**Product**
A battery-operated toy robot that walks, lights its eyes and makes sounds, for children of 8 and up.

**Who needs it and why**
- Toy shops want a space hero that does something at one press and can also be posed by hand.

**What it must do**
- One press starts a timed run of walking, light and sound.
- Arms and a lifting face guard stay where they are put.
- One hand closes at a press and holds 5 g. The other arm shoots out a weapon by at least 10 mm, which never leaves the toy.
- White body with blue trim, in colours that cannot wear off.

**Targets**
- At most 200 mm tall, 160 wide and 85 deep, arms down, wherever the feet stop.
- At most 270 g with cells.
- A metre of smooth floor in 80 s or less.
- Each leg pushes with 3 N. A child who holds the legs must not harm the drive.
- 50 N sideways at a hand or foot does no damage.
- Survives falls from 850 mm.
- 4.5 V, about 1.6 W while walking, 2 hours on one set of cells.

**Must fit**
- Three 1.5 V cells to IEC 60086: AAA (10.5 x 44.5 mm at most) or AA (14.5 x 50.5 mm).
- EN 71-1 and EN IEC 62115. Cells are reached only with a tool, and the door's fastener stays on the door.
- Dry rooms.

**Volume and cost**
- 100,000 a year.
- Factory cost of 7 euros at most, without cells.

**Who makes it**
- We are a toy maker with a tool room, plastics moulding and forming, presswork, die casting, wire forming, printing, painting, sewing and hand assembly. Suppliers cover machined and sintered metal, rubber, electronics, motors, fasteners and packaging.

---

**What the brief asks in numbers**

A metre in 80 s is 12.5 mm/s. A fall from 850 mm at 240 g brings 0.24 x 9.81 x 0.85 = 2.0 J. The hardest static case is 50 N sideways at a sole, because the whole leg is its lever. The 3 N push also acts at the sole, far below any guide in the body.

**1. Walking without falling over: feet that roll forward only**

- A foot that lifts leaves the weight on the other. The feet stand 25 mm each side of centre and their soles are 39.4 wide, so the weight would hang 25 - 19.7 = 5.3 mm outside the remaining sole. The body would have to sway or the feet interlock.
- Driven wheels would need a drive down each leg, and would not look like walking.
- I keep both feet down and slide the legs in opposite phase. Each sole has two tyred rollers with ratchets, and gravity pawls let them roll forward only. One foot holds while the other advances.

**2. How long a step: 5 mm of crank throw**

- The feet are 64.9 mm long. With the legs apart the depth is 64.9 + 10 = 74.9 mm.
- A throw of 10 would give 84.9 against the limit of 85, and would double the crank's torque.
- One turn moves the robot 20 mm, less up to one ratchet tooth a step: pi x 10 / 10 = 3.1 mm, twice. At worst 13.7 mm remain.

**3. Which cells, and where**

- Three AA cells weigh about 69 g, three AAA about 35 g. AA would bring the toy to about 274 g, over the limit, so it takes AAA.
- They stand upright in a pack on the back, which leaves the chest for motor and gears.
- The door's tongue slides under a hooded loop. Its 2.6 mm screw has a waisted shank and stays in the door.

**4. One motor for two legs**

- Two motors would cost more and would need a sensor to keep step. One FA-130 motor lies across the chest and drives two cranks half a turn apart.
- Four spur stages give 3 x 3 x 3.6 x 3.6 = 117:1, so 8,000 rpm becomes 69 rpm.
- A worm would be shorter. At about 40 % efficiency it would ask 40 / (117 x 0.4) = 0.85 mN m of the motor for a crank torque of 40 mN m. Spur gears at 0.9 a stage ask 40 / (117 x 0.66) = 0.52.
- Acetal and PA6 alternate, so every mesh pairs unlike plastics. The three compound gears run on plain 2 mm steel pins. The cost aim rules out ball bearings, and these loads do not need them.

**5. A leg that must not jam on its guide**

- Each yoke has a sleeve on a hardened 3 mm pin, 85.4 mm above the floor. In mid-stroke the crank pin acts h = 6.6 or 16.6 mm higher, depending on which way the crank turns. A push at the sole tilts the sleeve, whose bore bears over 14.2 mm.
- Greased, with friction of 0.1, the pin force is F = 3 + 2 x 0.1 x (3 x 85.4 + h F) / 14.2, so F = 7.3 to 8.6 N. At 5 mm throw that is 36 to 43 mN m.
- Nearly dry, at 0.25, the same sum gives 16 to 29 N and 78 to 145 mN m. Grease is part of the design.

**6. A child holds the legs**

- The last wheel drives the shaft through six ridges with 45 degree flanks, pressed by a spring at about 11 N. It clicks over near 90 mN m.
- The last mesh then carries 90 / 9 = 10 N. In the pinion that is about 10 / (3 x 0.5 x 0.3) = 22 MPa, which acetal bears, as it yields near 65.

**7. 50 N sideways at the foot**

- The load runs up a channel-shaped leg bar into the yoke's neck, 10.4 wide and 5.4 high: 50 x 85.3 / (10.4 x 5.4² / 6) = 84 MPa.
- ABS yields near 40 MPa. The yoke is therefore PA6-GF30, which bears about 100.
- The thigh is a loose cover. It hangs on a peg at the hip and is led by the bar's cross tube at the knee, so it swings 8.6 degrees each way and carries no walking load.

**8. Arms and mask that stay put**

- Each upper arm turns on an axis slanted at 45 degrees, in the armour's outer wall and in a rib further in. A rib squeezes a 1.5 mm rubber ring into a gap of (12.55 - 10) / 2 = 1.28 mm.
- Detents would cost no ring, but would hold only set poses and would wear.
- The mask turns in the head's ears with the same kind of ring.

**9. Claw and blade**

- A button pushes the thumb's 6 mm lever through 2.6 mm, which turns it 25 degrees. A 10 N press, less 2.2 N for the return spring, gives about (10 - 2.2) x 6 / 21 = 2.2 N at the tip.
- The blade's spring releases 0.5 x 0.099 x (18² - 3²) = 16 mJ over 15 mm. A fin, cemented into a carrier beneath a closed slot, keeps the blade on the arm.

**10. Falls on the chest and back**

- The chest button works its switch through a small spring. After 1.4 mm its two legs stop on the gearbox, so a blow misses switch and board.
- In a fall on the back, the blow can land on the loop over the door's tongue, so its cheeks are 3 mm thick.

**11. Electrics that are hard to misplug**

- A 0.7 A resetting fuse sits on the minus contact, ahead of every wire. A slide switch cuts the plus lead.
- The switch sees about 0.6 A for an instant as the clutch slips, and in a fault all that the fuse lets pass. Such a fuse trips near twice the current it holds, 2 x 0.7 = 1.4 A. A small 0.5 A switch could overheat or weld shut, so this one is rated 3 A. Its body is 12.7 x 6.8 x 6.4 mm, and the pack's walls above and below it thin from 1.5 to 1.1 to make room.
- The main board's three sockets are of three series, so cell, motor and speaker leads cannot be swapped.
- Shelves keep wires off the yokes, and a slotted rib takes any pull off the cell leads' soldered ends. No wire enters a limb.

**Making**

- Shells and trim: injection-moulded ABS, as 100,000 a year repays the tools. Shell walls are 1.5 mm with draft. Bearings and openings lie on the seams, so most halves need no slides.
- The 21 blue pieces are moulded in colour. Paint would save tools but wear off.
- Yokes, leg bars, cranks, thigh halves, discs and toe bands are the same on both sides, which saves tools.
- Visor: moulded polycarbonate, smoked, over a black baffle, so only the lamps show.
- Crank shaft: cold-headed steel with a 3 mm hexagon. Contacts: stamped and nickel-plated strip. Springs: coiled wire.
- Bought: motor, speaker, switches, fuse, connectors, lamps, pins, rings and screws. One 2.3 x 8 screw serves all 31 shell and leg joints.

**Assembly and service**

1. Load pins, gears and clutch into the gearbox cover. Close it, then fit motor, cranks and yokes.
2. Build each boot round its rollers, pawls and leg bar.
3. Fit the chest with inserts, button and board, and the pack with contacts, fuse and switch.
4. Stack rear torso, speaker and drive on the pack. Push in the guide pins, plug in the leads, add the chest and drive five screws from behind.
5. Hang the inner thighs, screw the leg bars to the yokes and close the thighs.
6. Build the arms and close the armour round them. Then fit head, mask, cells and door.

The drive is reached by taking off head and armour and opening the torso. Trim is cemented and stays on.

**Check against the brief**

- Size: met, 180 x 144 x 75 mm with the feet furthest apart, against 200 x 160 x 85.
- Cells: met. Three of the largest AAA take 2 x 10.8 + 10.5 = 32.1 of the bay's 32.6 mm, and their length leaves 3.0 mm for a spring that closes to about 2. Dry rooms ask for no seals.
- Mass: 240 g by estimate, to be weighed.
- Speed: met by calculation at 4.5 V, 64 s a metre at the worst ratchet loss, against 80. To be tested as the cells run down: 80 s needs about 4.5 x 64 / 80 = 3.6 V, and if they sag below that too soon, the gear ratio must come down.
- 3 N a leg: met at the drive when greased, with at most 43 mN m in mid-stroke, or 43 / √2 = 30 rms, against 40 rated and the clutch's 90. Missed on the floor, where each foot carries only half of 2.4 N and the tyres skid at about 1 N. Nearly dry, the clutch may slip first. Even at 270 g a foot would carry only 0.27 x 9.81 / 2 = 1.3 N, and no tyre grips with over twice its load. Question to the buyer: may the 3 N count at the leg of a toy held in the hand, with about 1 N on the floor?
- Held legs: to be tested. The clutch slips, and the power switch bears 3 / 0.6 = 5 times the current of that instant. The clutch's life is to be tested.
- 50 N sideways: to be tested. I estimate yield near 60 N at the foot and 100 N at the hand. The first is for the yoke's neck alone and leaves out the sharp corners at its root, which must be rounded. The guide pin bears over only 1.6 mm in front, where the pelvis leaves no depth. It takes 50 x 105.4 / 20 = 264 N, and with the foot forward that seat bears 0.7 x 264 / (1.6 x 3) = 38.5 MPa, too close to ABS's 40, so it would yield first, near 52 N. It needs more length or a stronger insert.
- 850 mm falls: to be tested.
- 4.5 V: met, 3 x 1.5 V. 1.6 W: the whole toy takes 4.5 x 0.35 = 1.6 W, so there is no margin; to be tested.
- 2 hours: to be tested. It takes 0.7 Ah from each cell, about all that an alkaline AAA gives at 0.35 A, so the walking current may have to fall.
- 5 g grip and held poses: to be tested.
- Weapon: stroke met, 15 mm against 10. Its fin holds it captive, but the cemented joint is to be tested under a pull.
- Timed run: left to the voice chip's program, to be tested. The chip is not in the model yet. Fast colours: met, as white and blue are moulded in.
- Tool-only access and captive screw: met, as the screw shuts the door and its 2.6 mm thread cannot slip out through the 2.05 mm hole. Full EN 71-1 and EN IEC 62115: to be tested.
- 100,000 a year: moulding suits it, but cavities, cycle times and assembly hours are still to be worked out.
- Cost: not costed; the sum against 7 euros is due before release. One motor, plain bearings, shared pieces and one main screw serve it.

Trade-offs I accept:

- The claw holds only while its button is pressed.
- The robot tips on slopes above roughly 11 degrees.

The buyer's answer on the 3 N is needed before release.

design.py (build123d, millimetres) builds the pieces and their assembly, and ends with product, the parts list, where each made piece names the folder of its shop programs. Its other words: bodies: what moves as one, the first standing still; joins: how the copies of a body hold; joints: a tree, each at 0 in the pose drawn; stops: copies that meet at the end of a range; loops: pins that close a linkage; couples: gears, screws, belts and cables; followers: pushed along until they touch; rolls: how it runs on the floor; springs: their two ends; cables: drawn only; order: each copy with the way it comes from, and how far; show: about six seconds of the product at work; along: threaded on before the wire is fixed; yearly: how many are made in a year; spec: the ratings, loads, sizes and flows of such a product; drives: what moves each axis; tools: tool points with their payload. Part 1 of 3:

FILE: design.py
"""Space Warrior: a battery toy robot that walks on ratchet rollers, lights its eyes and plays sounds."""

import functools
import math
from bisect import bisect
from itertools import accumulate

from build123d import *


# Shells are drawn lying on their parting face: X and Y as seen along the pull, Z the depth from the seam.
# An outline is a list of (x, y) or (x, y, corner radius); n is how full a section is (2 an ellipse, 4 nearly square).
FRONT, REAR = 0, 1
INNER, OUTER = 0, 1
SIDES = (1, -1)  # the robot's left and right
wall = 1.5
rib, thin_rib = 1.3, 1  # the thinner stands behind faces that show
lead_in = 0.4
play = 0.1
glue_gap = 0.05
slim, shut = 0.7, 3  # the draft of ribs, bosses and wells, and of openings where steel shuts on steel
reach = 26  # ribs and bosses run out into the wall within this depth

# Tapping screws 2.3 in moulded bosses
screw_d, long_screw, short_screw = 2.3, 8, 6
pilot_d, clear_d, spigot_d, boss_d, well_d, tube_d = 1.8, 2.6, 4.6, 4.8, 4.8, 7
boss_meet, boss_sink, screw_floor = 0.9, 0.8, 1.4
dowel_d, dowel_post_d, dowel_length = 2, 4, 2.4
pin_d, pin_seat_d, pin_bore_d = 2, 2.05, 2.15  # ISO 2338 pins

# Head: rows are (height, half width, front depth, rear depth, n)
head_rows = [(147.6, 11.7, 12, 9.5, 2.6), (150, 13.9, 14, 12, 2.7), (155, 15, 15.5, 14.4, 2.7), (161, 15.3, 16, 15.3, 2.7),
             (166, 14.6, 15.5, 14.5, 2.6), (171, 12.2, 13, 12, 2.5), (174.5, 8.2, 8.8, 8.2, 2.3), (176.2, 3.8, 4.2, 3.8, 2.1)]
ear_z, ear_d, ear_x = 160.5, 14, 16.5
crest_w, crest_r, crest_ends = 6.4, 17.6, (170, 174.9)
chin, chin_depth = [(4.1, 148.2), (2.7, 155.6)], 16.3
face_opening = [(5.5, 152.8, 5), (10.8, 155.8, 5), (11.5, 168.2, 4), (6.8, 171.6, 4)]
face_frame, frame_relief = [(4.6, 148.6), (11.4, 151, 1), (13.4, 154.4, 1), (13.5, 167.6, 1.5), (8.4, 173.2, 1.5)], 0.9
visor_r, visor_front, visor_z, visor_t = 21, 14.7, 161.5, 1.2
eye_x, eye_z = 5.5, 164
baffle_t, eye_hole_d = 1, 4
eye_window = (9.4, 157.4, 168.2, 4)  # half width, bottom, top, radius
eye_board_outline, eye_board_front, board_t = [(9.5, -7, 1), (9.5, 4, 1), (-9.5, 4, 1), (-9.5, -7, 1)], 6.5, 1.2
head_screw = (0, 171.4)
mask_arch = [(18.6, 0), (18.6, 8.5, 13), (14, 16.3, 13), (5.5, 19.9, 15)]
mask_eye_r, mask_top_w, mask_t, mask_back, mask_swing = 6.8, 18, 1.9, 15, 60
mask_pad_d, mask_pad_x, mask_rib_x, mask_rib_w, mask_rib_h = 14.6, 19, (9.6, 11.6), 1, 0.3
ear_pin_d, ear_pin_length, ear_cap_d, ear_cap_h = 4, 6, 8.6, 1.3
mask_cord, mask_seat_d, mask_seat_x = 1.5, 6.4, 14.8  # O-ring 4 x 1.5 in each ear
mask_stop_r, mask_stop_d, mask_stop_h = 5.2, 2.8, 1.1

# Torso: rows are (height, half width, depth, n)
chest_rows = [(96.6, 15.7, 16.4, 3.4), (104, 16, 16.6, 3.4), (108, 19, 17.6, 3.2), (112, 22.8, 19, 3), (117, 25.6, 20.3, 3), (124, 26.6, 21, 3),
              (131, 25.8, 20, 2.9), (137, 23, 17.2, 2.7), (141, 18.6, 13.8, 2.4), (143.8, 11.6, 11, 2.1)]
belt_rows = [(96, 20, 19, 3), (101, 19.4, 18.8, 3)]
belt_bead_rows = [(100, 18.5, 18.1, 3), (102.8, 18.1, 17.8, 3)]
socket_rows = [(12, 122, 139.5, 12), (17, 119.5, 143.2, 12.5), (22, 116.8, 146.8, 13), (27.4, 114.8, 148.4, 13.2)]  # x, bottom, top, depth
pelvis, pelvis_r, pelvis_depth = [(5.5, 72.4, 18), (15.5, 77.3, 2), (15.5, 100.4)], 46, 17.5
shield = [(6.2, 74), (12.2, 97)]
buckle, buckle_depth, badge_rim, badge_h = [(0, 89.8, 2.4), (5.8, 100.2, 2.2), (-5.8, 100.2, 2.2)], 20.4, 1.3, 0.4
breastplate = [(5, 102.3, 4), (8, 109, 3), (15.5, 113.8, 10), (25, 123.6, 4), (24, 132.5, 12), (18.2, 140.6, 0.5), (14.5, 136.4, 8), (5.8, 130.2, 0.6),
               (8.1, 126, 6), (7.9, 120.5, 6), (3.8, 115.8, 2), (3.1, 112.9, 0.4)]
relief = 1.3
insert = [(10.4, 128.1, 0.7), (17, 133.6, 0.7), (19.7, 126.9, 0.7), (11.9, 122, 0.7)]
insert_sink, insert_t, bezel_w, bezel_h = 0.5, 1.6, 1.1, 0.5
insert_peg, peg_d = (14.8, 127.7), 2.4
button_z, button_d, button_top = 123.6, 9.4, 24
button_seat, button_flange_d, button_flange_t, button_travel, switch_travel = 18.8, 11.6, 1, 1.4, 0.25
button_leg_r, button_leg_d, button_leg_hole_d, button_stop = 4.5, 1.8, 2.4, 12.4  # two legs pass through the board and stop on the gearbox
button_socket_d, button_socket = 2.7, (19.8, 22.5)  # for its spring
neck_d, neck_top, neck_flare = 20, 147.5, [(11, 141), (11, 143.3), (10.2, 144.3, 3), (9.9, 145.6)]
neck_key, shoulder_key, hand_key = (13, 6, 1.9), (4, 4.5, 2.3), (6, 4, 2)  # width, depth, length under the flange
shoulder_key_z, key_flange, key_t = (126.8, 143.5), 1.7, 1.4
back_depth, plinth = 15.5, [(15.1, 80.3), (15.1, 105.5), (18.8, 109), (18.8, 140.6, 2)]  # the flat that the battery pack shuts on
torso_screws, pack_screws = [(23, 143), (-23, 143), (0, 76.6)], [(13.7, 112.1), (-13.7, 112.1)]
board_outline, board_front, board_screws = [(13, 115.4, 1), (17.6, 117.4, 1), (17.6, 129, 1), (11, 134, 1)], 15, [(10.1, 120.5), (-12.4, 120.5)]
# Keyed two-pole sockets on the backs of the boards: pitch, length, across from and to, height, height with the plug, hole
PH, ZH, PICOBLADE = (2, 5.9, -2.8, 1.7, 6, 8, 0.75), (1.5, 4.5, -2.2, 1.3, 4.5, 5.6, 0.73), (1.25, 4.25, -1.15, 2.05, 4.2, 5.7, 0.5)
# Each socket on the main board is of another series, so that no two leads can be swapped
board_sockets = {"cells": (PH, (-14.3, 126), 180), "motor": (ZH, (14.4, 120.6), 90), "speaker": (PICOBLADE, (5.3, 119.2), 0)}  # kind, place, turn
eye_socket = (PICOBLADE, (0, 159), 0)
eye_pads, pad_hole_d, wire_d, volts = [(6, 132), (9.6, 132)], 0.6, 0.8, 4.5  # on the main board, plus first
wire_hole, wire_clip_z, wire_clip_tip, shelf_z = (-16, -9.2, 117.1, 122.5), 124.2, 9, 107  # the hole passes the cells' plug
speaker_d, speaker_z, speaker_rim, magnet_d, speaker_h = 27, 80.5, 1.8, 11, 3.6
grille_x, grille_w, grille_length = (5, 10.7), 2.3, 8
cradle_x, cradle_z, drive_rib_tip, case_rib_z, rail_rib_top = 5.7, (72, 88), 9, (124, 132), 93
motor_rib_x, motor_rib_z, motor_rib_tip = 19, (116, 146), 5

# Battery pack for three AAA cells (IEC R03, 10.5 x 44.5 at most)
pack_outline = [(15.1, 80.5, 2), (15.1, 88.2, 0.5), (18, 88.2, 1.5), (18, 140.6, 2.5)]
wire_way = [(13.6, 82, 0.5), (13.6, 111), (16.5, 114), (16.5, 139.1, 1)]  # the room behind the bay, whose rim lies on the torso all round
pack_floor, pack_rim = 18.3, 29.3
bay_half, bay_z = 16.3, (90, 139)
cell_d, cell_length, cell_pitch = 10.3, 44.3, 10.8
cell_depth = pack_floor + 5.3
cell_ridge_z, cell_ridge_length, cell_rib_z, door_lip_z, grip_z = (96, 121), 12, (100, 128), (96, 133), (93, 95.5, 98)
plate_t, plate_h, plate_gap, dimple_d, dimple_h = 0.4, 10.8, 0.6, 1.9, 0.7
tab_w, tab_drop, tab_leg, tab_slot = 3, 1.4, 3.6, (3.6, 1.6)
holder_spans, holder_h, door_foot = ((-17, -15.1), (-6.9, -3.9), (15.1, 17)), 6.5, 88.4
switch_at, switch_size, switch_stroke, switch_pitch, knob_w = (-4.25, 85.25), (12.7, 6.8, 6.4), 4, 4.7, 1.5
door_screw, door_tongue, door_slide = (5, 85.2), (4.8, 142.4), 1.9
loop_half, loop_ceiling, loop_top = 8, 142.8, 145  # the hooded loop over the door's tongue, which meets the floor first in a fall on the back
# The door's screw is captive: its thread cuts its way through the door once, and then its waist turns free there
captive_d, captive_length, captive_thread, captive_waist_d, captive_pilot_d = 2.6, 12, 5.2, 1.8, 2.05
fuse_length, fuse_w, fuse_t, fuse_lead = 20, 5, 1, (5, 4, 0.15)  # a strap on the minus contact; each lead's length, width and thickness

# Shoulder armour: rows are (lower x, lower z, upper x, upper z, depth, n)
armour_rows = [(28, 115.7, 28, 150.9, 15.3, 2.3), (29.5, 114.3, 31, 152.4, 16.4, 2.3), (31.1, 114, 37, 152.8, 16.8, 2.3),
               (32.7, 114.5, 44, 150.6, 15.6, 2.3), (34.3, 115.7, 49.4, 144.2, 12.4, 2.3)]
armour_rim_rows = [(27.5, 115, 27.5, 151.6, 16, 2.3), (29.2, 115.8, 29.2, 152.6, 16.8, 2.3)]
armour_screws = [(41.6, 147), (32.1, 119.5)]  # one on each side of the arm
cap_at, cap_lean, cap_turn = (38.4, 146.2, 6.4), 42, 8
cap_rows = [(-10.4, 2.6, 4.2, 2.2), (-8.4, 5.4, 7, 2.3), (-3.5, 7.4, 8.3, 2.5), (3, 8.1, 8.8, 2.9), (7.6, 7.8, 8.4, 3), (10.4, 5.4, 3.6, 2.6)]  # along, half width, height, n
cap_peg, cap_peg_foot = (-2.5, -2.5), 3.2

# Arms, drawn hanging from the elbow with X outward; stations run up the shoulder axis
elbow = (52.8, 121)
shoulder_slant, arm_splay, arm_pose = 45, 2, 8
upper_arm_d, upper_arm_length = 14.6, 20.5
groove_d, flange_d, tail_d, peg_bore_d, flange_from, flange_to, tail_end = 10, 14.2, 9, 6.4, 22.2, 23.5, 27.7
ring_cord, ring_seat_d, ring_rib, tail_rib = 1.5, 12.55, (20.8, 21.9), (25.6, 26.6)  # O-ring 10 x 1.5
barrel = [(0, -2.1), (10.3, -2.6), (12.9, -5.1, 1.5), (16.6, -20.3, 55), (13.3, -36.8, 0.8), (0, -37.4)]
cannon_cuff = [(0, -32), (12.9, -32), (12.7, -44.6, 0.8), (0, -45.1)]
wrist_z = -43.4
claw_cuff = [(0, -32), (12.3, -32), (12.3, wrist_z + 0.5), (0, wrist_z)]
claw_ring = [(0, -32), (12.3, -32), (12.3, -38.4), (13.6, -38.8, 0.8), (13.6, wrist_z + 0.5, 0.6), (0, wrist_z)]
arm_tab, arm_side_tab, track_frame = (1.9, -10, -4.2, 14.4), (10, 14.3, -9.5, -3.6, 2.2), (7.4, -24, 15.2)
arm_groove, arm_groove_depth = [(-6.2, -11), (-6.2, -21.8), (5.6, -24.6), (5.6, -35.6), (7.2, -35.6), (7.2, -23.4), (-4.6, -20.6), (-4.6, -11)], 0.4
stud_z, stud_d, stud_x, dish_r, dish = -21, 8.6, 18.4, 2.7, 0.2
arm_screws = [(-5.5, -11.2), (6.3, -31.8)]
push_seat, push_flange_d, push_stroke = 12.7, 10.4, 2.6
slider_w, slider_t, slider_heel, slider_nose, slider_guide_x = 5, 3, -7, -13.6, -1.4
fork_w, prong_w = 5.3, 2.4
track_depth, track_w, blade_top, blade_stroke = 12.5, 11.6, -10.3, 15
blade = [(2.3, -44.8, 0.6), (5.5, -36.5, 3), (5.5, -17.6), (4.6, -17.2), (4.6, blade_top)]
blade_spine, spine_h = [(1.7, -43.4), (3.7, -36.2), (3.8, -30.6), (5.1, -25.6), (5.1, -17.9), (4.3, -17.5), (4.3, blade_top - 0.5)], 1
blade_crown = [(-46, 15), (-31.4, 17.2), (-30.6, 17.9), (-25.6, 18.7), (-17.8, 18.1), (-17.1, 17), (-9.8, 16.3)]  # along, depth
fin_t, fin_z, fin_foot, glue_trap = 2.3, (-24.6, -20), 7.7, (0.45, 0.8)
carrier_half, carrier_z, carrier_depth = 2.5, (-26.2, -18.4), (6.5, 10.85)
blade_spring_seat, blade_spring_depth, spring_guide_d = -6.4, 8.8, 3
catch_tooth = [(-1.5, -23.5), (-0.6, -23.5), (1.5, -21.6), (1.5, -21.1), (-1.5, -21.1)]
carrier_lug = [(-0.5, -21.1), (2.4, -21.1), (2.4, -18.5), (1.8, -18.5), (-0.5, -20.6)]
cannon_d, cannon_end, muzzle_count, muzzle_r, muzzle_d, muzzle_length = 17.6, -52, 6, 5.4, 3.2, 3
cannon_flange_d, cannon_flange_z = 20, (-43.2, -42)
# The claw's outlines start at the wrist
palm = [(-9.3, -0.1), (11.3, -0.1), (13.6, -7, 1), (11.8, -10.6), (10, -17, 1.5), (2.6, -21.8, 1.5), (-2.8, -22.5, 0.8), (-4.2, -18.9, 0.8), (1, -17.6),
        (4.6, -13.8), (4.5, -9), (-1.4, -4.2), (-3.6, -5.8), (-10.4, -4.2)]
palm_room = [(-7.8, -1.8), (9.9, -1.8), (11.6, -6.9), (9.9, -10.1), (8.4, -15.7), (6.3, -16.2), (6.4, -8.2), (0.6, -3.4), (-7.8, -2.9)]
hand_depth, finger_depth, finger_step, crease_d = 7.5, 2.7, 0.45, 1.3
knuckles = [(9, -8.4, 5.6), (7.3, -15.2, 3.2), (1.6, -19.6, 2.4)]  # x, z, diameter
thumb = [(-8.1, 6.2, 2.4), (-8.6, -1.5), (-11.8, -8.4, 1), (-6.4, -17.4, 0.7), (-3.95, -16.45, 0.7), (-3, -14.2, 0.7), (-5.2, -8), (-3.2, -3), (-2.9, 6.2, 2.4)]
thumb_knuckle, grip_at = (-8.6, -8.6, 4), (4.5, -13)
thumb_room = [(-7.2, 0.4), (-7.3, -1.8), (-10.2, -8.3), (-5.9, -15.2), (-4.7, -14.3), (-6.7, -8), (-4.6, -2.7), (-4.5, 0.4)]
thumb_way = [(-14, 0.5), (-0.3, 0.5), (1.4, -6.6), (-14, -7.5)]
thumb_t, thumb_pivot, thumb_lever, thumb_knob_d, thumb_swing = 7, (-5.5, wrist_z + 4), 6, 3.4, 25

# Walking drive, greased, seen from the side with X toward the back
module, pinion_shift, wheel_tip_extra = 0.5, 0.35, 0.15  # long tips keep the teeth in mesh when the bores have taken up their play
stages = [(8, 24), (10, 30), (10, 36), (10, 36)]  # pinion and wheel teeth, from the motor down
mesh_slack, train_lean = 0.1, (38, -58, 18, 0)  # each shaft's bearing from the next one down, from upright
crank_z, crank_throw, crank_r, crank_flat, crank_pin_d, crank_hub_d = 97, 5, 7.2, 6.6, 3.5, 8
shaft_af, shaft_half, shaft_collar_d, press_bite = 3, 9.2, 3.8, 0.1
case = [(-13.6, 84.2, 0.5), (13.6, 84.2, 0.5), (13.6, 128, 8), (11.9, 137, 4), (7.5, 140.6, 3), (-7.5, 140.6, 3), (-11.9, 137, 4), (-13.4, 128), (-13.4, 110), (-13.6, 106)]
case_seam, case_half, case_wide, case_step = -2.8, 7, 9.7, (109.8, 113.8)
case_screws, case_dowels = [(7.2, 133.5), (-10.8, 102.8), (10.8, 102.8)], [(-10.6, 116.4), (10.8, 87)]
case_spigot_d, gear_room = 4.3, 0.6  # the least room round the wheels' tips
rail_z, rail_x, rail_half, upper_rail_z = (88.5, 89.6), 9.3, 13.45, 104.8
outer_plane, inner_plane, output_plane = (-8, -5.8), (-5.3, -3.2), (-1.4, 1.6)
pinion_span, third_pinion_end, gear_pad_d, gear_pad_h = (-10.7, -3.4), 2.4, 3.8, 0.3
short_pin, long_pin, axle_pin = 8, 14, 24
motor_d, motor_flat, motor_length, motor_nose, motor_tail, motor_shaft = 20.1, 15.1, 25, (6.15, 1.7), (10, 2.3), (9.4, 38)  # FA-130; shaft: ahead of the face, and in all
clutch_r, clutch_teeth, clutch_rise, clutch_sleeve_d, clutch_face, clutch_spring_seat = 6.7, 6, 0.7, 5.2, -1.5, 0.4
guide_x, guide_z, guide_d, guide_length, guide_front, guide_boss_d = 10.6, 85.4, 3, 32, 15, 5.4  # ISO 8734 pins, which the yokes slide on
yoke_half, sleeve_half, guide_lead_in = 8.5, 7.5, 0.3  # the sleeve is set back, so that the plate passes over the guide pin's front boss
yoke_outline = [(sleeve_half, 82.6, 0.5), (sleeve_half, 88.5, 0.5), (yoke_half, 88.7), (yoke_half, 94.5, 2), (5.4, 98.6, 2), (4.5, 106.4, 1.5)]
yoke_x, sleeve_x, sleeve_top = (9.5, 12.6), 7.6, 88.2
yoke_pad_x, yoke_pad_top, yoke_spine_half, crank_pin_end = 13.5, 98.4, 2.4, 11.4
yoke_room_z, yoke_room_depth = (97.5, 102.3), 10.9
neck_half, neck_end, neck_lip = 5.2, 19, 81.8
tang_half, tang_x, tang_z, tang_screw_z = 3.6, (17.7, 23), (76, 88), (85.3, 78.7)

# Legs, drawn from the side with X toward the heel. Thigh rows are (height, half length, inner depth, outer depth, n)
thigh_x, boot_x = 23.5, 25
hip_z, knee_z, hip_peg_d, hip_peg_length = 91.5, 58.5, 3.6, 2
thigh_rows = [(56, 10.8, 11.6, 9.4, 3.3), (58, 11.7, 12.5, 10.2, 3.4), (65, 12, 12.6, 10.2, 3.4), (70.5, 12.3, 14.2, 10.6, 3.3), (78, 12.5, 13.6, 10.2, 3.2),
              (85, 12.6, 12, 9.2, 3), (90, 12, 10.2, 8.1, 2.9), (93.3, 9.4, 7, 6.3, 2.6), (95, 4.8, 4, 3.8, 2.2)]
thigh_flat, thigh_ledge = 7.7, (74.4, 70.8)
thigh_pad, thigh_pad_depth = [(4, 66.8, 1), (6.2, 70, 2), (4.4, 91, 1.5)], (13.8, 9.2)  # depth at its foot and its top
thigh_screws, thigh_meet = [(-8, 89.8), (8, 89.8)], 2.5
thigh_dowels, thigh_window = [(-9.1, 60), (9.1, 60)], [(4.1, 75.6, 1), (4.1, 80.4, 0.5), (9, 80.6, 0.6), (9.9, 86.8, 0.5), (5.4, 88.4, 1)]
bar_half, bar_t, bar_flange, bar_foot, bar_flange_top, bar_pad_t = 6.4, 2, (-7, 2), 35.5, 85.5, 0.9
bar_belly = [(58, 2), (70, 4.6), (76, 4.6), (81, 3.5), (86, 1)]  # the outer flanges grow with the bending moment, and fall away where the thigh swings past
knee_tube_d, knee_tube_x, knee_peg_r = 5, (11.2, 33.4), 4.9
# Boot rows are (height, toe, heel, inner depth, outer depth, n)
sole_rows = [(1, -32, 30.3, 18.7, 18.7, 2.6), (3, -33.2, 31.4, 19.6, 19.6, 2.6), (10.4, -33.4, 31.5, 19.7, 19.7, 2.6)]
foot_rows = [(5, -32.8, 30.9, 19.1, 19.1, 2.6), (11, -32.5, 30.8, 19, 19, 2.6), (16, -30.9, 30, 18.2, 18.2, 2.55), (21, -27.4, 26.2, 16, 16, 2.5),
             (25, -22.4, 21, 13.2, 13.2, 2.4), (27.8, -16.6, 14, 10.2, 10.2, 2.3), (29.2, -11, 8, 7, 7, 2.2)]
heel_taper = 0.12
shin_rows = [(14, -12.6, 16.5, 11.5, 11.5, 2.4), (24, -12.8, 17.3, 13.2, 14, 2.4), (30.5, -13.2, 17.4, 14.9, 16.8, 2.4), (35, -13, 16.8, 15, 17, 2.4),
             (41, -12.2, 15, 14.2, 14.6, 2.4), (46, -11.8, 13.3, 13.8, 11.6, 2.5), (53, -11.8, 12, 13.6, 8.4, 2.6)]
collar_rows = [(50.2, -13, 13.4, 14.7, 10.4, 2.8), (54, -13.6, 13.6, 14.8, 10.2, 2.8)]
cheek, cheek_depth = [(-13, 4, 1), (9, 4, 1), (6, 14.2, 2), (-10, 14.2, 2)], 20.6
instep, instep_d, instep_half = (-13, 30.6), 8, 6.3
toe_slots, toe_slot_w, toe_slot_z, toe_slot_depth = (3.4, 10.2), 3.4, (12.7, 20.8), 0.9
ankle, ankle_d, ankle_h, ankle_seat, ankle_peg_d = (2, 26.5), 19, 6.5, (11.5, 14), 5
knee_d, knee_h, knee_seat = 13.6, 3.4, (14.2, 8.8)
band_plan = [(0, -24.6), (8, -24.2, 30), (14, -22, 12), (22, -17.5), (22, -8.5), (14, -12.8, 8), (8, -16.4, 20), (0, -17.5)]
band_t, band_foot = 1.3, 14.6
band_peg = (-21.8, -19.6, 1.6, 24)  # from, to, half width, foot
boot_screws = [(-23.2, 13.8), (15.5, 21)]
bar_screw, bar_dowel = (0, 45.5), (0, 38.6)
# Sole rollers
roller_y, tyre_d, drum_d, roller_half, ratchet_half = (-18, 22.3), 10, 6.8, 7.7, 1.5
tyre_w, tyre_stretch = 5.9, 0.3
ratchet_teeth, ratchet_r, ratchet_face = 10, (3.5, 4.3), 116
pawl_pivot, pawl_half = (4, 7.9), 1.3  # from the roller's axis
pawl_lift, pawl_stop = 16, (-2.9, -1.6, 7, 10)  # upside down, the toe pawl falls on a screw's tube and the heel pawl on this rib
pawl_finger = [(-1.42, 3.26), (0.6, 4.75), (4.6, 6.4), (3, 9.2), (-0.4, 6.2), (-1.95, 4.4)]

# Coil springs: wire, outer diameter, active coils, free length
clutch_spring, button_spring, blade_spring, start_spring = (0.7, 7.4, 2.5, 8.6), (0.35, 4.2, 8, 14), (0.3, 4, 16, 30), (0.28, 2.4, 4, 4)
cell_spring = (0.4, 4.2, 3, 6)  # it bears within the flat minus pole of IEC R03, which is 4.3 across at least


# ---------------------------------------------------------------- drawing aids

def both(half):
    """The whole outline from its half on +X."""
    return half + [(-p[0], *p[1:]) for p in reversed(half) if p[0]]


def oblong(x0, x1, y0, y1, r=0):
    return [(x0, y0, r), (x1, y0, r), (x1, y1, r), (x0, y1, r)]


def corners(points):
    """Each corner with its radius and the ways into and out of it."""
    spots = [Vector(p[0], p[1]) for p in points]
    for k, p in enumerate(spots):
        yield p, (*points[k], 0)[2], (p - spots[k - 1]).normalized(), (spots[(k + 1) % len(spots)] - p).normalized()


def grown(points, by):
    """The outline moved outward."""
    hand_of = math.copysign(1, sum(a[0] * b[1] - b[0] * a[1] for a, b in zip(points, points[1:] + points[:1])))
    out = []
    for p, r, u, v in corners(points):
        q = p + Vector(u.Y + v.Y, -u.X - v.X) * (hand_of * by / (1 + u.dot(v)))
        out.append((q.X, q.Y, r and max(r + by * hand_of * math.copysign(1, u.cross(v).Z), 0.2)))
    return out


def contour(points, z=0):
    """The outline as a closed wire of lines and corner arcs."""
    stops = []
    for p, r, u, v in corners(points):
        p, turn = p + Vector(0, 0, z), math.radians(u.get_angle(v)) / 2
        stops.append([p - u * r * math.tan(turn), p + (v - u).normalized() * r * (1 / math.cos(turn) - 1), p + v * r * math.tan(turn)] if r else [p])
    edges = []
    for here, then in zip(stops, stops[1:] + stops[:1]):
        if len(here) > 1:
            edges.append(Edge.make_three_point_arc(*here))
        edges.append(Edge.make_line(here[-1], then[0]))
    return Wire(edges)


def prism(points, z0, z1, draft=1.0):
    """The outline at z0, drawn to z1 and narrowing by the draft (widening, if that is negative)."""
    if not draft:
        return Solid.extrude(Face(contour(points, z0)), (0, 0, z1 - z0))
    return Solid.make_loft([contour(points, z0), contour(grown(points, -abs(z1 - z0) * math.tan(math.radians(draft))), z1)], ruled=True)


def post(at, d, z0, z1, draft=0.0):
    """A round post or hole, d across at z0."""
    seat, length = Plane((*at, z0), x_dir=(1, 0, 0), z_dir=(0, 0, z1 - z0)), abs(z1 - z0)
    return Solid.make_cone(d / 2, d / 2 - length * math.tan(math.radians(draft)), length, seat) if draft else Solid.make_cylinder(d / 2, length, seat)


def web(x0, x1, y0, y1, tip):
    """A rib that stands from the wall to the depth of its tip."""
    return prism(oblong(x0, x1, y0, y1), tip, reach, -slim)


def turned(profile, inset=0.0, at=(0, 0), heading=90, arc=180):
    """A (radius, station) profile that starts and ends on its axis, revolved on the +Z side of an axis in the parting face."""
    profile = grown(both(profile), -inset)[:len(profile)]
    profile = [(0, profile[0][1]), *profile[1:-1], (0, profile[-1][1])]
    return Pos(*at) * Rot(Z=heading - 90) * Solid.revolve(Face(contour(profile)), arc, Axis((0, 0, 0), (0, -1, 0)))


def ball(centre, r):
    return Pos(*centre) * Rot(Y=90) * Rot(Z=180) * Solid.make_sphere(r)


def half_section(a, b, depth, n, taper):
    """Half a superellipse over the chord from a to b. It starts just under the parting and leans in from there, for draft."""
    middle, half, under = (a + b) / 2, (a - b) / 2, 0.5
    lean = min(0.03 * depth / half.length, 0.5)
    turns = [k * math.pi / 200 for k in range(201)]
    rise = [abs(math.sin(t)) ** (2 / n) if 0 < k < 200 else 0 for k, t in enumerate(turns)]
    fine = [middle + half * ((1 - lean * r) * math.copysign(abs(math.cos(t)) ** (2 / n), math.cos(t)))
            + Vector(0, 0, (depth + under) * r * (1 + taper * math.cos(t)) - under) for t, r in zip(turns, rise)]
    run = [0, *accumulate((q - p).length for p, q in zip(fine, fine[1:]))]
    spots = [(bisect(run, s := run[-1] * k / 10) - 1, s) for k in range(1, 10)]
    points = [fine[0], *(fine[i] + (fine[i + 1] - fine[i]) * ((s - run[i]) / (run[i + 1] - run[i])) for i, s in spots), fine[-1]]
    ways = [(half * -lean + Vector(0, 0, way * depth)).normalized() * (run[-1] / 10) for way in (1, -1)]
    return Wire([Edge.make_spline(points, ways, parameters=list(range(11)), scale=False), Edge.make_line(fine[-1], fine[0])])


def even(rows):
    """Rows at even steps, on curves that pass through the given ones and never overshoot them."""
    steps = [max(math.dist(a[:2], b[:2]), math.dist(a[2:4], b[2:4])) for a, b in zip(rows, rows[1:])]
    rates = [[(v - u) / h for u, v in zip(a, b)] for a, b, h in zip(rows, rows[1:], steps)]
    slopes = [rates[0], *([2 * p * q / (p + q) if p * q > 0 else 0 for p, q in zip(a, b)] for a, b in zip(rates, rates[1:])), rates[-1]]
    out, count = [], 2 * len(rows) - 1
    for i in range(count):
        s, k = i * sum(steps) / (count - 1), 0
        while k < len(steps) - 1 and s > steps[k]:
            s, k = s - steps[k], k + 1
        t, h = s / steps[k], steps[k]
        out.append([(1 + 2 * t) * (1 - t) ** 2 * a + t * (1 - t) ** 2 * h * p + t * t * (3 - 2 * t) * b + t * t * (t - 1) * h * q
                    for a, b, p, q in zip(rows[k], rows[k + 1], slopes[k], slopes[k + 1])])
    return out


def hull(rows, inset=0.0, open_start=False, taper=0.0):
    """A smooth half body over the parting, through rows (x0, y0, x1, y1, depth, n), set in all round. Its two ends are flat and have draft."""
    rows = [(Vector(*r[:2]), Vector(*r[2:4]), *r[4:]) for r in even(rows)]
    sections = []
    for k, (a, b, depth, n) in enumerate(rows):
        before, after = rows[max(k - 1, 0)], rows[min(k + 1, len(rows) - 1)]
        step = (after[0] + after[1] - before[0] - before[1]) / 2
        normals = [(after[i] - before[i]).cross(Vector(0, 0, 1)).normalized() for i in (0, 1)]
        moves = [v * math.copysign(1, v.dot(way)) * inset for v, way in zip(normals, (b - a, a - b))]
        slope, shift = (after[2] - before[2]) / step.length, (moves[0] + moves[1]).dot(step.normalized()) / 2
        past = step.normalized() * (0.3 * (k == len(rows) - 1) - (0.3 + inset * open_start) * (k == 0))
        sections.append(half_section(a + moves[0] + past, b + moves[1] + past, depth + slope * shift - inset * math.hypot(1, slope), n, taper))
    body = Solid.make_loft(sections).split(Plane.XY)
    for (a, b, *_), (c, d, *_), stays in ((rows[0], rows[1], open_start), (rows[-1], rows[-2], False)):
        way = (b - a).cross(Vector(0, 0, 1)).normalized()
        way *= math.copysign(1, way.dot(c + d - a - b))
        body = body.split(Plane(a + way * (0 if stays else max(inset, 0)), z_dir=way - Vector(0, 0, 0.055 if stays else 0.02)))
    return body


def level(rows, depth=2):
    """Rows for a body that is the same on both sides of X = 0, from (height, half width, depths ..., n)."""
    return [(-r[1], r[0], r[1], r[0], r[depth], r[-1]) for r in rows]


def joined(*solids):
    return solids[0].fuse(*solids[1:])


def polar(r, degrees, centre=(0, 0)):
    return (centre[0] + r * math.cos(math.radians(degrees)), centre[1] + r * math.sin(math.radians(degrees)))


def rod(d, start, end, at=(0, 0), heading=0):
    """A cylinder whose axis lies in the parting face."""
    return Pos(*at) * Rot(Z=heading) * Solid.make_cylinder(d / 2, end - start, Plane((start, 0, 0), x_dir=(0, 0, -1), z_dir=(1, 0, 0)))


def plug(d, inner, outer, at=(0, 0), heading=0):
    """The core's steel in a half-round opening. Its outer end is coned, to shut on the cavity."""
    tip = outer + math.copysign(d / 2 * math.tan(math.radians(2 * shut)), outer - inner)
    return turned([(0, inner), (d / 2, inner), (d / 2, outer), (0, tip)], 0, at, heading)


def across(points, half):
    """A side profile of (y, depth) points, drawn right across X."""
    return Plane.YZ * prism(points, -half, half, 0)


def key(size, at, heading):
    """A flanged key that the halves of the next shell close round."""
    half, depth, neck = size[0] / 2, size[1], size[2]
    flange = prism(oblong(-half - key_flange, half + key_flange, neck, neck + key_t), 0, depth, slim)
    return Pos(*at) * Rot(Z=heading - 90) * (prism(oblong(-half, half, -1, neck + 0.6), 0, depth, shut) + flange)


def key_notch(size, at, heading):
    return Pos(*at) * Rot(Z=heading - 90) * prism(oblong(-size[0] / 2 - 0.12, size[0] / 2 + 0.12, -0.45, size[2] + 1.3), -1, size[1] + 0.05, shut)


def boss(at, tip=0.0, d=boss_d):
    """A screw boss that stands from the wall, cored down to it."""
    return post(at, d, tip, reach, -slim) - post(at, pilot_d, tip, reach, slim)


def tie(at, half, wall_y, tip=0.0):
    """Fills the slit between a boss and the wall below it."""
    return web(at[0] - half, at[0] + half, wall_y, at[1] - 1.4, tip)


def funnel(at, d, mouth, way, size=lead_in):
    """The lead-in of a hole that runs from its mouth toward +Z (way 1) or -Z."""
    return post(at, d + 2 * size, mouth, mouth + way * (size + 0.1), 45)


def pointed(at, d, root, tip, draft=0.0):
    """A post with a lead-in at its tip."""
    solid = post(at, d, root, tip, draft)
    return solid.chamfer(0.3, None, [solid.edges().sort_by(Axis.Z)[-1 if tip > root else 0]])


def pin_seat(at, floor, mouth, d=pin_seat_d, size=lead_in):
    """It has the least draft, so that the pin stands upright in it."""
    return post(at, d - 0.03, floor, mouth, -0.6) + funnel(at, d, mouth, math.copysign(1, floor - mouth), size)


def spigot(at, meet=boss_meet):
    """The end of a boss that passes the seam and centres the other half."""
    return pointed(at, spigot_d, 0, -meet, slim) - post(at, pilot_d, 0, -meet)


def screw_tube(at, meet=boss_meet):
    return post(at, tube_d, meet - boss_sink, reach, -slim)


def screw_well(at, meet=boss_meet):
    """The well for the screw's head, its clearance hole, and the seat for the other half's spigot."""
    return joined(post(at, well_d, meet + screw_floor, reach, -slim), post(at, clear_d, meet, meet + screw_floor), post(at, spigot_d + play, meet, meet - 1.2, -5))


def dowel_post(at, tip=0.0, hole_d=0.0):
    solid = post(at, dowel_post_d, tip, reach, -slim)
    return solid - post(at, hole_d + 0.05, tip, reach, slim) if hole_d else solid


def tip_radius(teeth, shift):
    return module * (teeth / 2 + 1 + shift) + (-0.05 if shift > 0 else wheel_tip_extra)


def wheel_face(teeth, shift, phase):
    """An involute spur gear, 20 degrees, with a tooth at that angle."""
    pitch_r, pressure = module * teeth / 2, math.radians(20)
    base_r, root_r = pitch_r * math.cos(pressure), pitch_r - module * (1.3 - shift)
    tip_r = tip_radius(teeth, shift)

    def half_angle(r):
        roll = math.acos(min(base_r / r, 1))
        return math.degrees((math.pi / 2 + 2 * shift * math.tan(pressure)) / teeth + math.tan(pressure) - pressure - math.tan(roll) + roll)

    radii, edges = (root_r, (root_r + tip_r) / 2 + 0.1, tip_r), []
    for k in range(teeth):
        at = phase + 360 * k / teeth
        up, down = [polar(r, at - half_angle(r)) for r in radii], [polar(r, at + half_angle(r)) for r in reversed(radii)]
        edges += [Edge.make_three_point_arc(*up), Edge.make_line(up[-1], down[0]), Edge.make_three_point_arc(*down),
                  Edge.make_line(down[-1], polar(root_r, at + 360 / teeth - half_angle(root_r)))]
    return Face(Wire(edges))


def toothed(teeth, shift, phase, z0, z1):
    return Solid.extrude(Pos(Z=z0) * wheel_face(teeth, shift, phase), (0, 0, z1 - z0))


def hexagon(af, z0, z1):
    return prism([polar(af / math.sqrt(3), 60 * k) for k in range(6)], z0, z1, 0)


# ---------------------------------------------------------------- head

def visor_ball(inset):
    return ball((0, visor_z, visor_front - visor_r), visor_r - inset)


@functools.cache
def head_form(half, inset=0.0):
    """Like every form below: the outside, or with an inset the room within it."""
    form = hull(level(head_rows, 2 + half), inset)
    if not inset:
        form += turned([(0, -ear_x), (ear_d / 2, 0.3 - ear_x, 0.6), (ear_d / 2, ear_x - 0.3, 0.6), (0, ear_x)], 0, (0, ear_z), 0)
    if half == FRONT:
        if not inset:
            form += prism(both(face_frame), 3, reach, 2) & hull(level(head_rows), -frame_relief)
        form -= prism(grown(both(face_opening), inset), 5, reach, -1) - visor_ball(visor_t + baffle_t + 2 * glue_gap + inset)
    return form


def crest(half):
    """The ridge over the crown; in front it runs down to the brow."""
    ridge = turned([(0, -crest_w / 2), (crest_r, 0.4 - crest_w / 2, 0.5), (crest_r, crest_w / 2 - 0.4, 0.5), (0, crest_w / 2)], 0, (0, ear_z), 0)
    return ridge & prism(oblong(-crest_w, crest_w, crest_ends[half], ear_z + 2 * crest_r), -1, reach)


def chin_room(inset):
    return prism(grown(both(chin), -inset), 6, chin_depth - inset, 1)


def head_notches():
    """The neck's key, and in each ear a bearing for the mask's pivot with the seat of its friction ring."""
    ears = [rod(ear_pin_d + 2 * play, 11, ear_x + 0.5, (0, ear_z), heading) + rod(mask_seat_d, mask_seat_x, ear_x + 0.5, (0, ear_z), heading) for heading in (0, 180)]
    return [key_notch(neck_key, (0, neck_top), 90), *ears]


def mask_stops():
    r, tip = mask_stop_d / 2, ear_x + mask_stop_h
    return [turned([(0, ear_x - 1), (r, ear_x - 1), (r, tip - 0.05), (0, tip)], 0, (0, ear_z - mask_stop_r), heading) for heading in (0, 180)]


def make_head_front():
    with BuildPart() as head:
        add(head_form(FRONT))
        add(prism(grown(both(face_opening), -0.6), 10, 17, -32) - visor_ball(-0.2), mode=Mode.SUBTRACT)  # sloping frame round the visor
        add([crest(FRONT), prism(both(chin), 8, chin_depth, 1), *mask_stops()])
        add((head_form(FRONT, wall) + chin_room(wall)) - boss(head_screw), mode=Mode.SUBTRACT)
        add(spigot(head_screw))
        add([prism(oblong(-eye_window[0], *eye_window), 6, reach, 0), *head_notches()], mode=Mode.SUBTRACT)
    return head.part


def make_head_rear():
    board_rear = board_t - eye_board_front
    with BuildPart() as head:
        add([head_form(REAR), crest(REAR), *mask_stops()])
        add(head_form(REAR, wall).cut(screw_tube(head_screw), boss((0, eye_z))), mode=Mode.SUBTRACT)
        add(spigot((0, eye_z), -board_rear))
        add([screw_well(head_screw), *head_notches()], mode=Mode.SUBTRACT)
        mirror(about=Plane.XY, mode=Mode.REPLACE)
    return head.part


def face_pane(under, thickness):
    """A curved pane that fills the face, that far under the visor's front, and is notched for chin and crest."""
    pane = prism(grown(both(face_opening), -glue_gap), 5, reach, 0) & visor_ball(under)
    brow = prism(oblong(-crest_w / 2 - play, crest_w / 2 + play, crest_ends[FRONT] - play, ear_z + crest_r), 5, reach, 0)
    return pane.cut(visor_ball(under + thickness), prism(grown(both(chin), play), 5, reach, 0), brow)


def make_visor():
    with BuildPart() as visor:
        add(face_pane(0, visor_t))
    return visor.part


def make_eye_baffle():
    """Black, so that only the two lamps show through the visor."""
    with BuildPart() as baffle:
        add(face_pane(visor_t + glue_gap, baffle_t))
        add([post((s * eye_x, eye_z), eye_hole_d, 5, reach) for s in SIDES], mode=Mode.SUBTRACT)
    return baffle.part


def mask_form(inset=0.0):
    """The body of revolution, about the ear axis, that the mask's band is cut from."""
    arch = grown(both(mask_arch), -inset)
    return Rot(X=180) * Solid.revolve(Face(contour([(arch[0][0], 0), *arch[1:-1], (arch[-1][0], 0)])), 360, Axis.X)


def mask_band():
    """The band as seen from the side: round at the ears, widening to the crown."""
    return across([(-mask_eye_r, 0.6 - mask_eye_r, 6), (21, -mask_top_w / 2), (21, mask_top_w / 2), (-mask_eye_r, mask_eye_r - 0.6, 6)], 25)


def mask_eyes():
    """An ear cap is cemented to each eye by its head; the shank turns in the ear, where a rubber ring keeps the mask as it is put."""
    return [rod(ear_pin_d + glue_gap, 16, 25, heading=heading) for heading in (0, 180)]


def make_mask():
    """A notch inside each eye runs over a stop peg of the head."""
    stop = math.degrees(math.asin(mask_stop_d / 2 / mask_stop_r))
    ends = (180 + mask_back + stop, 180 + mask_back - mask_swing - stop)
    hub = mask_stop_r - mask_stop_d / 2 - 0.3
    notch = [polar(r, a) for r, a in ((hub, ends[0]), (9, ends[0]), (10, sum(ends) / 2), (9, ends[1]), (hub, ends[1]), (hub, sum(ends) / 2))]
    inside = mask_arch[0][0] - mask_t
    with BuildPart() as mask:
        add(mask_form() & mask_band())
        add([prism(oblong(s * x, s * (x + mask_rib_w), 10, 30), -15, 15, 0) & mask_form(-mask_rib_h) & mask_band() for s in SIDES for x in mask_rib_x])
        add([rod(mask_pad_d, inside + 1, mask_pad_x, heading=heading) & mask_band() for heading in (0, 180)])
        add(mask_form(mask_t), mode=Mode.SUBTRACT)
        add(Rot(X=-90) * prism(oblong(-inside - 0.2, inside + 0.2, -12, 12), -8, 7, slim) & mask_form(mask_t - 0.3), mode=Mode.SUBTRACT)
        add([across(notch, ear_x + mask_stop_h + 0.2), *mask_eyes()], mode=Mode.SUBTRACT)
    return mask.part


def make_ear_cap():
    with BuildPart() as cap:
        with BuildSketch(Plane.XZ):
            add(Face(contour([(0, -ear_pin_length), (ear_pin_d / 2 - 0.3, -ear_pin_length), (ear_pin_d / 2, 0.5 - ear_pin_length), (ear_pin_d / 2, 0),
                              (ear_cap_d / 2, 0), (ear_cap_d / 2 - 0.05, 0.8), (2.2, ear_cap_h, 4), (0, ear_cap_h)])))
        revolve(axis=Axis.Z)
    return cap.part


# ---------------------------------------------------------------- torso

shafts = [(0, crank_z)]  # built up to: motor, three gear pins, crank
for (pinion, wheel), lean in zip(reversed(stages), reversed(train_lean)):
    shafts.insert(0, polar(module * (pinion + wheel) / 2 + mesh_slack, 90 - lean, shafts[0]))
motor_z = shafts[0][1]
motor_face = case_seam + wall
motor_end = motor_face + motor_length + motor_tail[1]
shaft_way_d = pin_d + 1.2  # round the stub of the motor's shaft
socket_end = socket_rows[-1][0]
yoke_stops = [half + crank_throw + 0.3 for half in (sleeve_half, yoke_half)]  # the front bosses stand further in, for the pelvis leaves no depth behind them
guide_ends = (guide_front + play, guide_length - guide_front + play)


@functools.cache
def chest_form(inset=0.0):
    return hull(level(chest_rows), inset)


def pelvis_front(inset):
    return Solid.make_cylinder(pelvis_r - inset, 40, Plane((0, 65, pelvis_depth - pelvis_r), x_dir=(0, 0, -1), z_dir=(0, 1, 0)))


@functools.cache
def torso_form(half, inset=0.0):
    if half == REAR:
        form = torso_form(FRONT, inset) + prism(grown(both(plinth), -inset), 0, reach)
        return form.split(Plane.XY.offset(back_depth - inset), Keep.BOTTOM)
    socket = hull([(x, z0, x, z1, depth, 2.3) for x, z0, z1, depth in socket_rows], inset)
    neck = turned([(0, 138), (neck_d / 2, 138), (neck_d / 2, neck_top - 0.3), (0, neck_top)], inset)
    hips = prism(grown(both(pelvis), -inset), 0, reach, slim) & pelvis_front(inset)
    form = joined(chest_form(inset), socket, socket.mirror(Plane.YZ), neck, hips, hull(level(belt_rows), inset))
    if inset:  # behind the belt, the wall is cored out for the yokes
        return form + prism(oblong(-yoke_pad_x - 0.4, yoke_pad_x + 0.4, *yoke_room_z), 0, yoke_room_depth, slim)
    return joined(form, hull(level(belt_bead_rows)), turned([(0, 141), *neck_flare, (neck_d / 2 - 0.5, neck_flare[-1][1]), (0, neck_flare[-1][1])]))


def torso_keys():
    return [key(neck_key, (0, neck_top), 90), *(key(shoulder_key, (s * socket_end, z), 90 - 90 * s) for s in SIDES for z in shoulder_key_z)]


def motor_can(grow, z0, z1, draft=0.0):
    return post((0, 0), motor_d + 2 * grow, z0, z1, draft) & prism(oblong(-motor_d, motor_d, -motor_flat / 2 - grow, motor_flat / 2 + grow), z0, z1, draft)


def torso_ribs(half):
    """Seats for speaker, gearbox, motor and guide pins, the rails that keep the yokes upright, and the shelves that keep the wires off them."""
    speaker_room = rod(speaker_d + 2 * play, speaker_z - 0.05, speaker_z + speaker_rim + 0.05, heading=90)
    case_room = prism(oblong(-20, 20, case[0][1] - 0.05, crank_z), 0, case[1][0] + play, 0)
    pin_room = prism(oblong(-case_half - 1.5, case_half + 1.5, shelf_z - 1, shelf_z + 2), -1, dowel_post_d / 2 + 0.3, slim)
    ribs = [web(motor_rib_x, motor_rib_x + thin_rib, *motor_rib_z, motor_rib_tip) - Pos(0, motor_z) * Rot(Y=90) * motor_can(play, 0, 30)]
    for s in SIDES:
        ribs += [web(s * cradle_x, s * (cradle_x + thin_rib), *cradle_z, drive_rib_tip).cut(speaker_room, case_room),
                 web(s * (case_half + 0.2), s * (case_half + 0.2 + thin_rib), rail_z[1] + 0.15, rail_rib_top, drive_rib_tip),
                 post((s * guide_x, guide_z), guide_boss_d, yoke_stops[half], reach, -slim),
                 web(s * (yoke_pad_x + 0.3), s * 22, upper_rail_z - thin_rib, upper_rail_z, -0.1),
                 web(s * (case_half + 0.4), s * 24, shelf_z, shelf_z + thin_rib, -0.1) - pin_room]
    return ribs


def guide_seats(half):
    return [pin_seat((s * guide_x, guide_z), guide_ends[half], yoke_stops[half], guide_d + 0.05, guide_lead_in) for s in SIDES]


def wire_clip():
    """The cells' leads turn through a slot in this rib, which takes any pull off their soldered ends."""
    x, half = board_sockets["cells"][1][0], wire_d + 0.05
    return web(x - 3, -case_wide - 0.6, wire_clip_z, wire_clip_z + thin_rib, wire_clip_tip) - prism(oblong(x - half, x + half, 120, 130), back_depth - wall - 1, 0, -slim)

def torso_notches(half):
    """Openings on the seam: neck, hip pegs, the yokes' slots, the speaker grille, and a recess that stops the motor's tail and clears its shaft."""
    low, high = yoke_outline[0][1] - 0.9, tang_z[1] + 0.8
    notches = [prism(oblong(-neck_key[0] / 2 + wall, neck_key[0] / 2 - wall, 144, neck_top + neck_key[2] + key_t + 0.5), -1, neck_key[1] - wall, shut)]
    tail_r = motor_tail[0] / 2 + 0.3
    notches.append(turned([(0, 22), (tail_r, 22), (tail_r, motor_end + 0.2), (0, motor_end + 0.3)], 0, (0, motor_z), 0) + plug(shaft_way_d, 22, socket_end + 0.3, (0, motor_z)))
    for s in SIDES:
        notches += [rod(hip_peg_d + 2 * play, 12.5, 16.2, (0, hip_z), 90 - 90 * s),
                    prism(oblong(s * 13, s * 16.3, low, high), -1, neck_half + crank_throw + 0.4, shut)]
        if half == REAR:
            notches += [prism(oblong(s * x - grille_w / 2, s * x + grille_w / 2, 71.5, 78), -1, grille_length, shut) for x in grille_x]
    return notches


def make_torso_front():
    inserts = [insert, [(-x, y, r) for x, y, r in insert]]
    with BuildPart() as torso:
        add([torso_form(FRONT), *torso_keys()])
        add(prism(both(breastplate), 6, reach) & chest_form(-relief))
        add([prism(grown(outline, bezel_w), 10, reach) & chest_form(-relief - bezel_h) for outline in inserts])
        add([prism(both(shield), 12, reach, 3) & pelvis_front(-relief), prism(buckle, 16.5, buckle_depth, 8)])
        add(prism(grown(buckle, -badge_rim), buckle_depth, buckle_depth + badge_h, 20))
        bosses = [*(boss(at) for at in torso_screws + pack_screws), *(boss(at, board_front) for at in board_screws), tie(torso_screws[2], 1.8, pelvis[0][1])]
        add(torso_form(FRONT, wall).cut(*torso_ribs(FRONT), *bosses, post((0, button_z), button_flange_d + 1, button_seat, reach)), mode=Mode.SUBTRACT)
        add(prism(grown(buckle, -wall), 15, buckle_depth - wall, 8), mode=Mode.SUBTRACT)
        add([spigot(at) for at in torso_screws + pack_screws])
        add([prism(grown(outline, play), 10, reach, 0) - chest_form(insert_sink - relief) for outline in inserts], mode=Mode.SUBTRACT)
        add([post((s * insert_peg[0], insert_peg[1]), peg_d + glue_gap, 15, reach) for s in SIDES], mode=Mode.SUBTRACT)
        add([post(at, pilot_d, board_front, board_front + short_screw - board_t + 0.55) for at in board_screws], mode=Mode.SUBTRACT)
        add([post((0, button_z), button_d + 3 * play, 15, reach), *guide_seats(FRONT), *torso_notches(FRONT)], mode=Mode.SUBTRACT)
    return torso.part


def make_torso_rear():
    x, z = switch_at
    with BuildPart() as torso:
        add([torso_form(REAR), *torso_keys()])
        case_rib = web(-case_wide - play, -case_wide - play - thin_rib, *case_rib_z, drive_rib_tip)
        add(torso_form(REAR, wall).cut(*torso_ribs(REAR), case_rib, wire_clip(), *(screw_tube(at) for at in torso_screws)), mode=Mode.SUBTRACT)
        add(prism(oblong(x - 3.5, x + 3.5, z - 2, z - 0.6), back_depth - 1, pack_rim - wall - switch_size[2]))  # backs the slide switch
        add([post((s * guide_x, guide_z), guide_boss_d, back_depth - 1, guide_ends[REAR] + 1.1, slim) for s in SIDES])
        add([*(screw_well(at) for at in torso_screws), *guide_seats(REAR), *torso_notches(REAR)], mode=Mode.SUBTRACT)
        add([prism(oblong(*wire_hole, 1), back_depth - wall - 0.3, reach, 0), *(post(at, tube_d + 0.5, 5, reach) for at in pack_screws)], mode=Mode.SUBTRACT)
        mirror(about=Plane.XY, mode=Mode.REPLACE)
    return torso.part


@functools.cache
def make_chest_insert_left():
    under = insert_sink - relief - glue_gap
    with BuildPart() as piece:
        add(prism(insert, 10, reach, 0) & chest_form(under - insert_t))
        add(chest_form(under), mode=Mode.SUBTRACT)
        add(post(insert_peg, peg_d, 17.6, reach) & chest_form(under - insert_t / 2))
    return piece.part


def make_chest_insert_right():
    return mirror(make_chest_insert_left(), Plane.YZ)


def make_chest_button():
    """It presses the switch only through its spring, with 2.6 N at most; all further force goes down its legs into the gearbox."""
    r, foot, bore, (mouth, floor) = button_d / 2, button_seat - button_flange_t, button_socket_d / 2, button_socket
    with BuildPart() as button:
        with BuildSketch(Plane.XZ):
            add(Face(contour([(0, floor), (bore - 0.05, floor), (bore, mouth + 0.3), (bore + 0.3, mouth), (bore + 0.9, mouth), (bore + 0.95, button_top - 2), (r - 1.3, button_top - 2.3),
                              (r - 1.2, foot), (button_flange_d / 2, foot), (button_flange_d / 2, button_seat), (r, button_seat), (r - 0.05, button_top - 1.7, 0.8),
                              (2, button_top, 5), (0, button_top)])))
        revolve(axis=Axis.Z)
        add([pointed((0, s * button_leg_r), button_leg_d, foot, button_stop + button_travel, slim) for s in SIDES])
    return button.part


# ---------------------------------------------------------------- battery pack

lone_cell = (cell_pitch / 2 + plate_gap, bay_half - 0.3)  # where an end plate begins and ends across the bay
bay_middle = sum(bay_z) / 2
end_plate_length, end_plate_x = lone_cell[1] - lone_cell[0], -sum(lone_cell) / 2
bridge_length = lone_cell[1] + cell_pitch / 2 - plate_gap
bridge_x = lone_cell[1] - bridge_length / 2


def at_both_ends(shape):
    """The contacts at the top of the bay are those at the bottom, turned half round."""
    return [shape, Pos(0, 2 * bay_middle) * Rot(Z=180) * shape]


def switch_room(grow=0.0):
    return prism(grown(both([wire_way[0], (wire_way[0][0], bay_z[0] - wall, 0.5)]), grow), back_depth - 1, pack_rim - wall + grow, 1)


def under_loop(half, start, end, top):
    """The loop for the door's tongue stands on two ribs and the roof between them, which leans toward it."""
    slope = prism(oblong(-20, 20, bay_z[0], end + 1), back_depth - 1, pack_rim + 2 * wall, shut)
    return prism(oblong(-half, half, start, end + 2), back_depth, top, slim) & slope


def door_loop_room():
    return under_loop(door_tongue[0] + 0.35, pack_outline[-1][1] - 0.2, loop_ceiling, pack_rim + wall + play)


def door_screw_way():
    """The captive screw's thread backs out into this slot, and slides along it with the door."""
    (x, z), r = door_screw, captive_d / 2 + 0.2
    return prism(oblong(x - r, x + r, z - r - door_slide, z + r, r - 0.1), pack_rim + wall - captive_length + captive_thread, pack_rim + 1, -slim)


def make_battery_pack():
    (x, z), (length, width, height) = switch_at, switch_size
    top, slot = pack_outline[-1][1], bay_z[0] + plate_t + play
    with BuildPart() as tray:
        add(prism(both(pack_outline), back_depth, pack_rim, slim))
        add(under_loop(loop_half + 0.2, top - 1, loop_top, pack_rim))
        add(prism(oblong(-loop_half, loop_half, top + play, loop_top), pack_rim - 1, pack_rim + 2 * wall, slim))
        add(door_loop_room(), mode=Mode.SUBTRACT)
        wire_room = prism(both(wire_way), back_depth - 1, pack_floor - rib, 0)
        add([prism(oblong(s * (wire_way[0][0] + rib), s * wire_way[-1][0], bay_z[0], plinth[1][1]), back_depth - 1, pack_floor - rib, 0) for s in SIDES], mode=Mode.SUBTRACT)
        switch_seat = prism(oblong(x - length / 2 - rib, x + length / 2 + rib, 80, 90), pack_rim - wall - 2.5, pack_rim, -1)
        switch_way = prism(oblong(x - length / 2 - play, x + length / 2 + play, z - width / 2 - play, z + width / 2 + play), pack_rim - wall, back_depth - 1, -slim)
        screw_block = prism(oblong(door_screw[0] - boss_d / 2 - 0.4, door_screw[0] + boss_d / 2 + 0.4, 80, 90), pack_rim + wall - captive_length - 0.4, pack_rim, -1)
        add([wire_room, switch_room().cut(switch_seat, screw_block), switch_way], mode=Mode.SUBTRACT)
        # The bay, with the ribs that the contact plates slide behind and the ridges between the cells
        holders = [prism(oblong(x0, x1, slot, slot + 1.1), pack_floor, pack_floor + holder_h, slim) for x0, x1 in holder_spans]
        holders.append(prism(oblong(-cell_pitch / 2 - 0.55, -cell_pitch / 2 + 0.55, bay_z[0] - 1, slot + 0.5), pack_floor, pack_floor + holder_h, slim))
        ridges = [prism(oblong(s * cell_pitch / 2 - 1.3, s * cell_pitch / 2 + 1.3, z0, z0 + cell_ridge_length), pack_floor - 0.1, pack_floor + 1.8, 22)
                  for s in SIDES for z0 in cell_ridge_z]
        bay = prism(oblong(-bay_half, bay_half, *bay_z, 0.3), pack_floor, pack_rim + 0.01, -slim)
        add(bay.cut(*(copy for holder in holders for copy in at_both_ends(holder)), *ridges), mode=Mode.SUBTRACT)
        add([post(at, tube_d, boss_meet - boss_sink, pack_floor - 0.5, -slim) for at in pack_screws])
        add([screw_well(at) & post(at, 9, -1, pack_floor + 0.01) for at in pack_screws], mode=Mode.SUBTRACT)
        for at in (end_plate_x, bridge_x):
            add(at_both_ends(prism(oblong(at - tab_slot[0] / 2, at + tab_slot[0] / 2, bay_z[0], bay_z[0] + tab_slot[1]), 16, pack_floor + 0.01, 0)), mode=Mode.SUBTRACT)
        knob_way = (switch_stroke + knob_w) / 2 + 0.2
        add([prism(oblong(x - knob_way, x + knob_way, z - 1, z + 1), 26, 31, 0), post(door_screw, captive_pilot_d, 17, 31)], mode=Mode.SUBTRACT)
        add(door_screw_way(), mode=Mode.SUBTRACT)
        mirror(about=Plane.XY, mode=Mode.REPLACE)
    return tray.part


def make_battery_door():
    x, z = door_screw
    top, edge = pack_outline[-1][1] - 0.1, pack_outline[-1][0] - 0.2
    outline = [(-edge, door_foot, 1.5), (x - 4, door_foot, 1), (x - 4, z - 4.2, 2.5), (x + 4, z - 4.2, 2.5), (x + 4, door_foot, 1), (edge, door_foot, 1.5), (edge, top, 2.3),
               (door_tongue[0], top), (door_tongue[0], door_tongue[1], 0.6), (-door_tongue[0], door_tongue[1], 0.6), (-door_tongue[0], top), (-edge, top, 2.3)]
    with BuildPart() as door:
        add(prism(outline, pack_rim, pack_rim + wall, 3))
        add([prism(oblong(s * (bay_half - 1.2), s * (bay_half - 0.05), *door_lip_z), pack_rim, pack_rim - 1.3, 2) for s in SIDES])
        add([prism(oblong(-14, 14, y, y + 1.2), pack_rim, cell_depth + 5.3, 2) for y in cell_rib_z])  # these keep the cells down
        add([prism(oblong(-6, 6, y, y + 1), pack_rim + wall, pack_rim + wall + 0.5, 10) for y in grip_z])  # thumb grip
        add(post(door_screw, captive_pilot_d, 25, 35), mode=Mode.SUBTRACT)
        mirror(about=Plane.XY, mode=Mode.REPLACE)
    return door.part


end_plate_dimples, bridge_dimples = [(0, cell_depth - pack_floor)], [(s * cell_pitch / 2, cell_depth - pack_floor) for s in SIDES]


def plate_outline(length, tab=0.0):
    return both([*[(tab_w / 2, -tab), (tab_w / 2, 0)] * bool(tab), (length / 2, 0, 0.5), (length / 2, plate_h, 0.5)])


def dimpled(outline, dimples):
    """A dimple centres a spring, or reaches a plus pole past the ribs that hold the plate."""
    with BuildPart() as plate:
        with BuildSketch():
            add(Face(contour(outline)))
        extrude(amount=plate_t)
        add([post(at, dimple_d + 2 * dimple_h, plate_t, plate_t + dimple_h, 45) for at in dimples])
        add([post(at, dimple_d + 2 * dimple_h, 0, dimple_h, 45) for at in dimples], mode=Mode.SUBTRACT)
    return plate.part
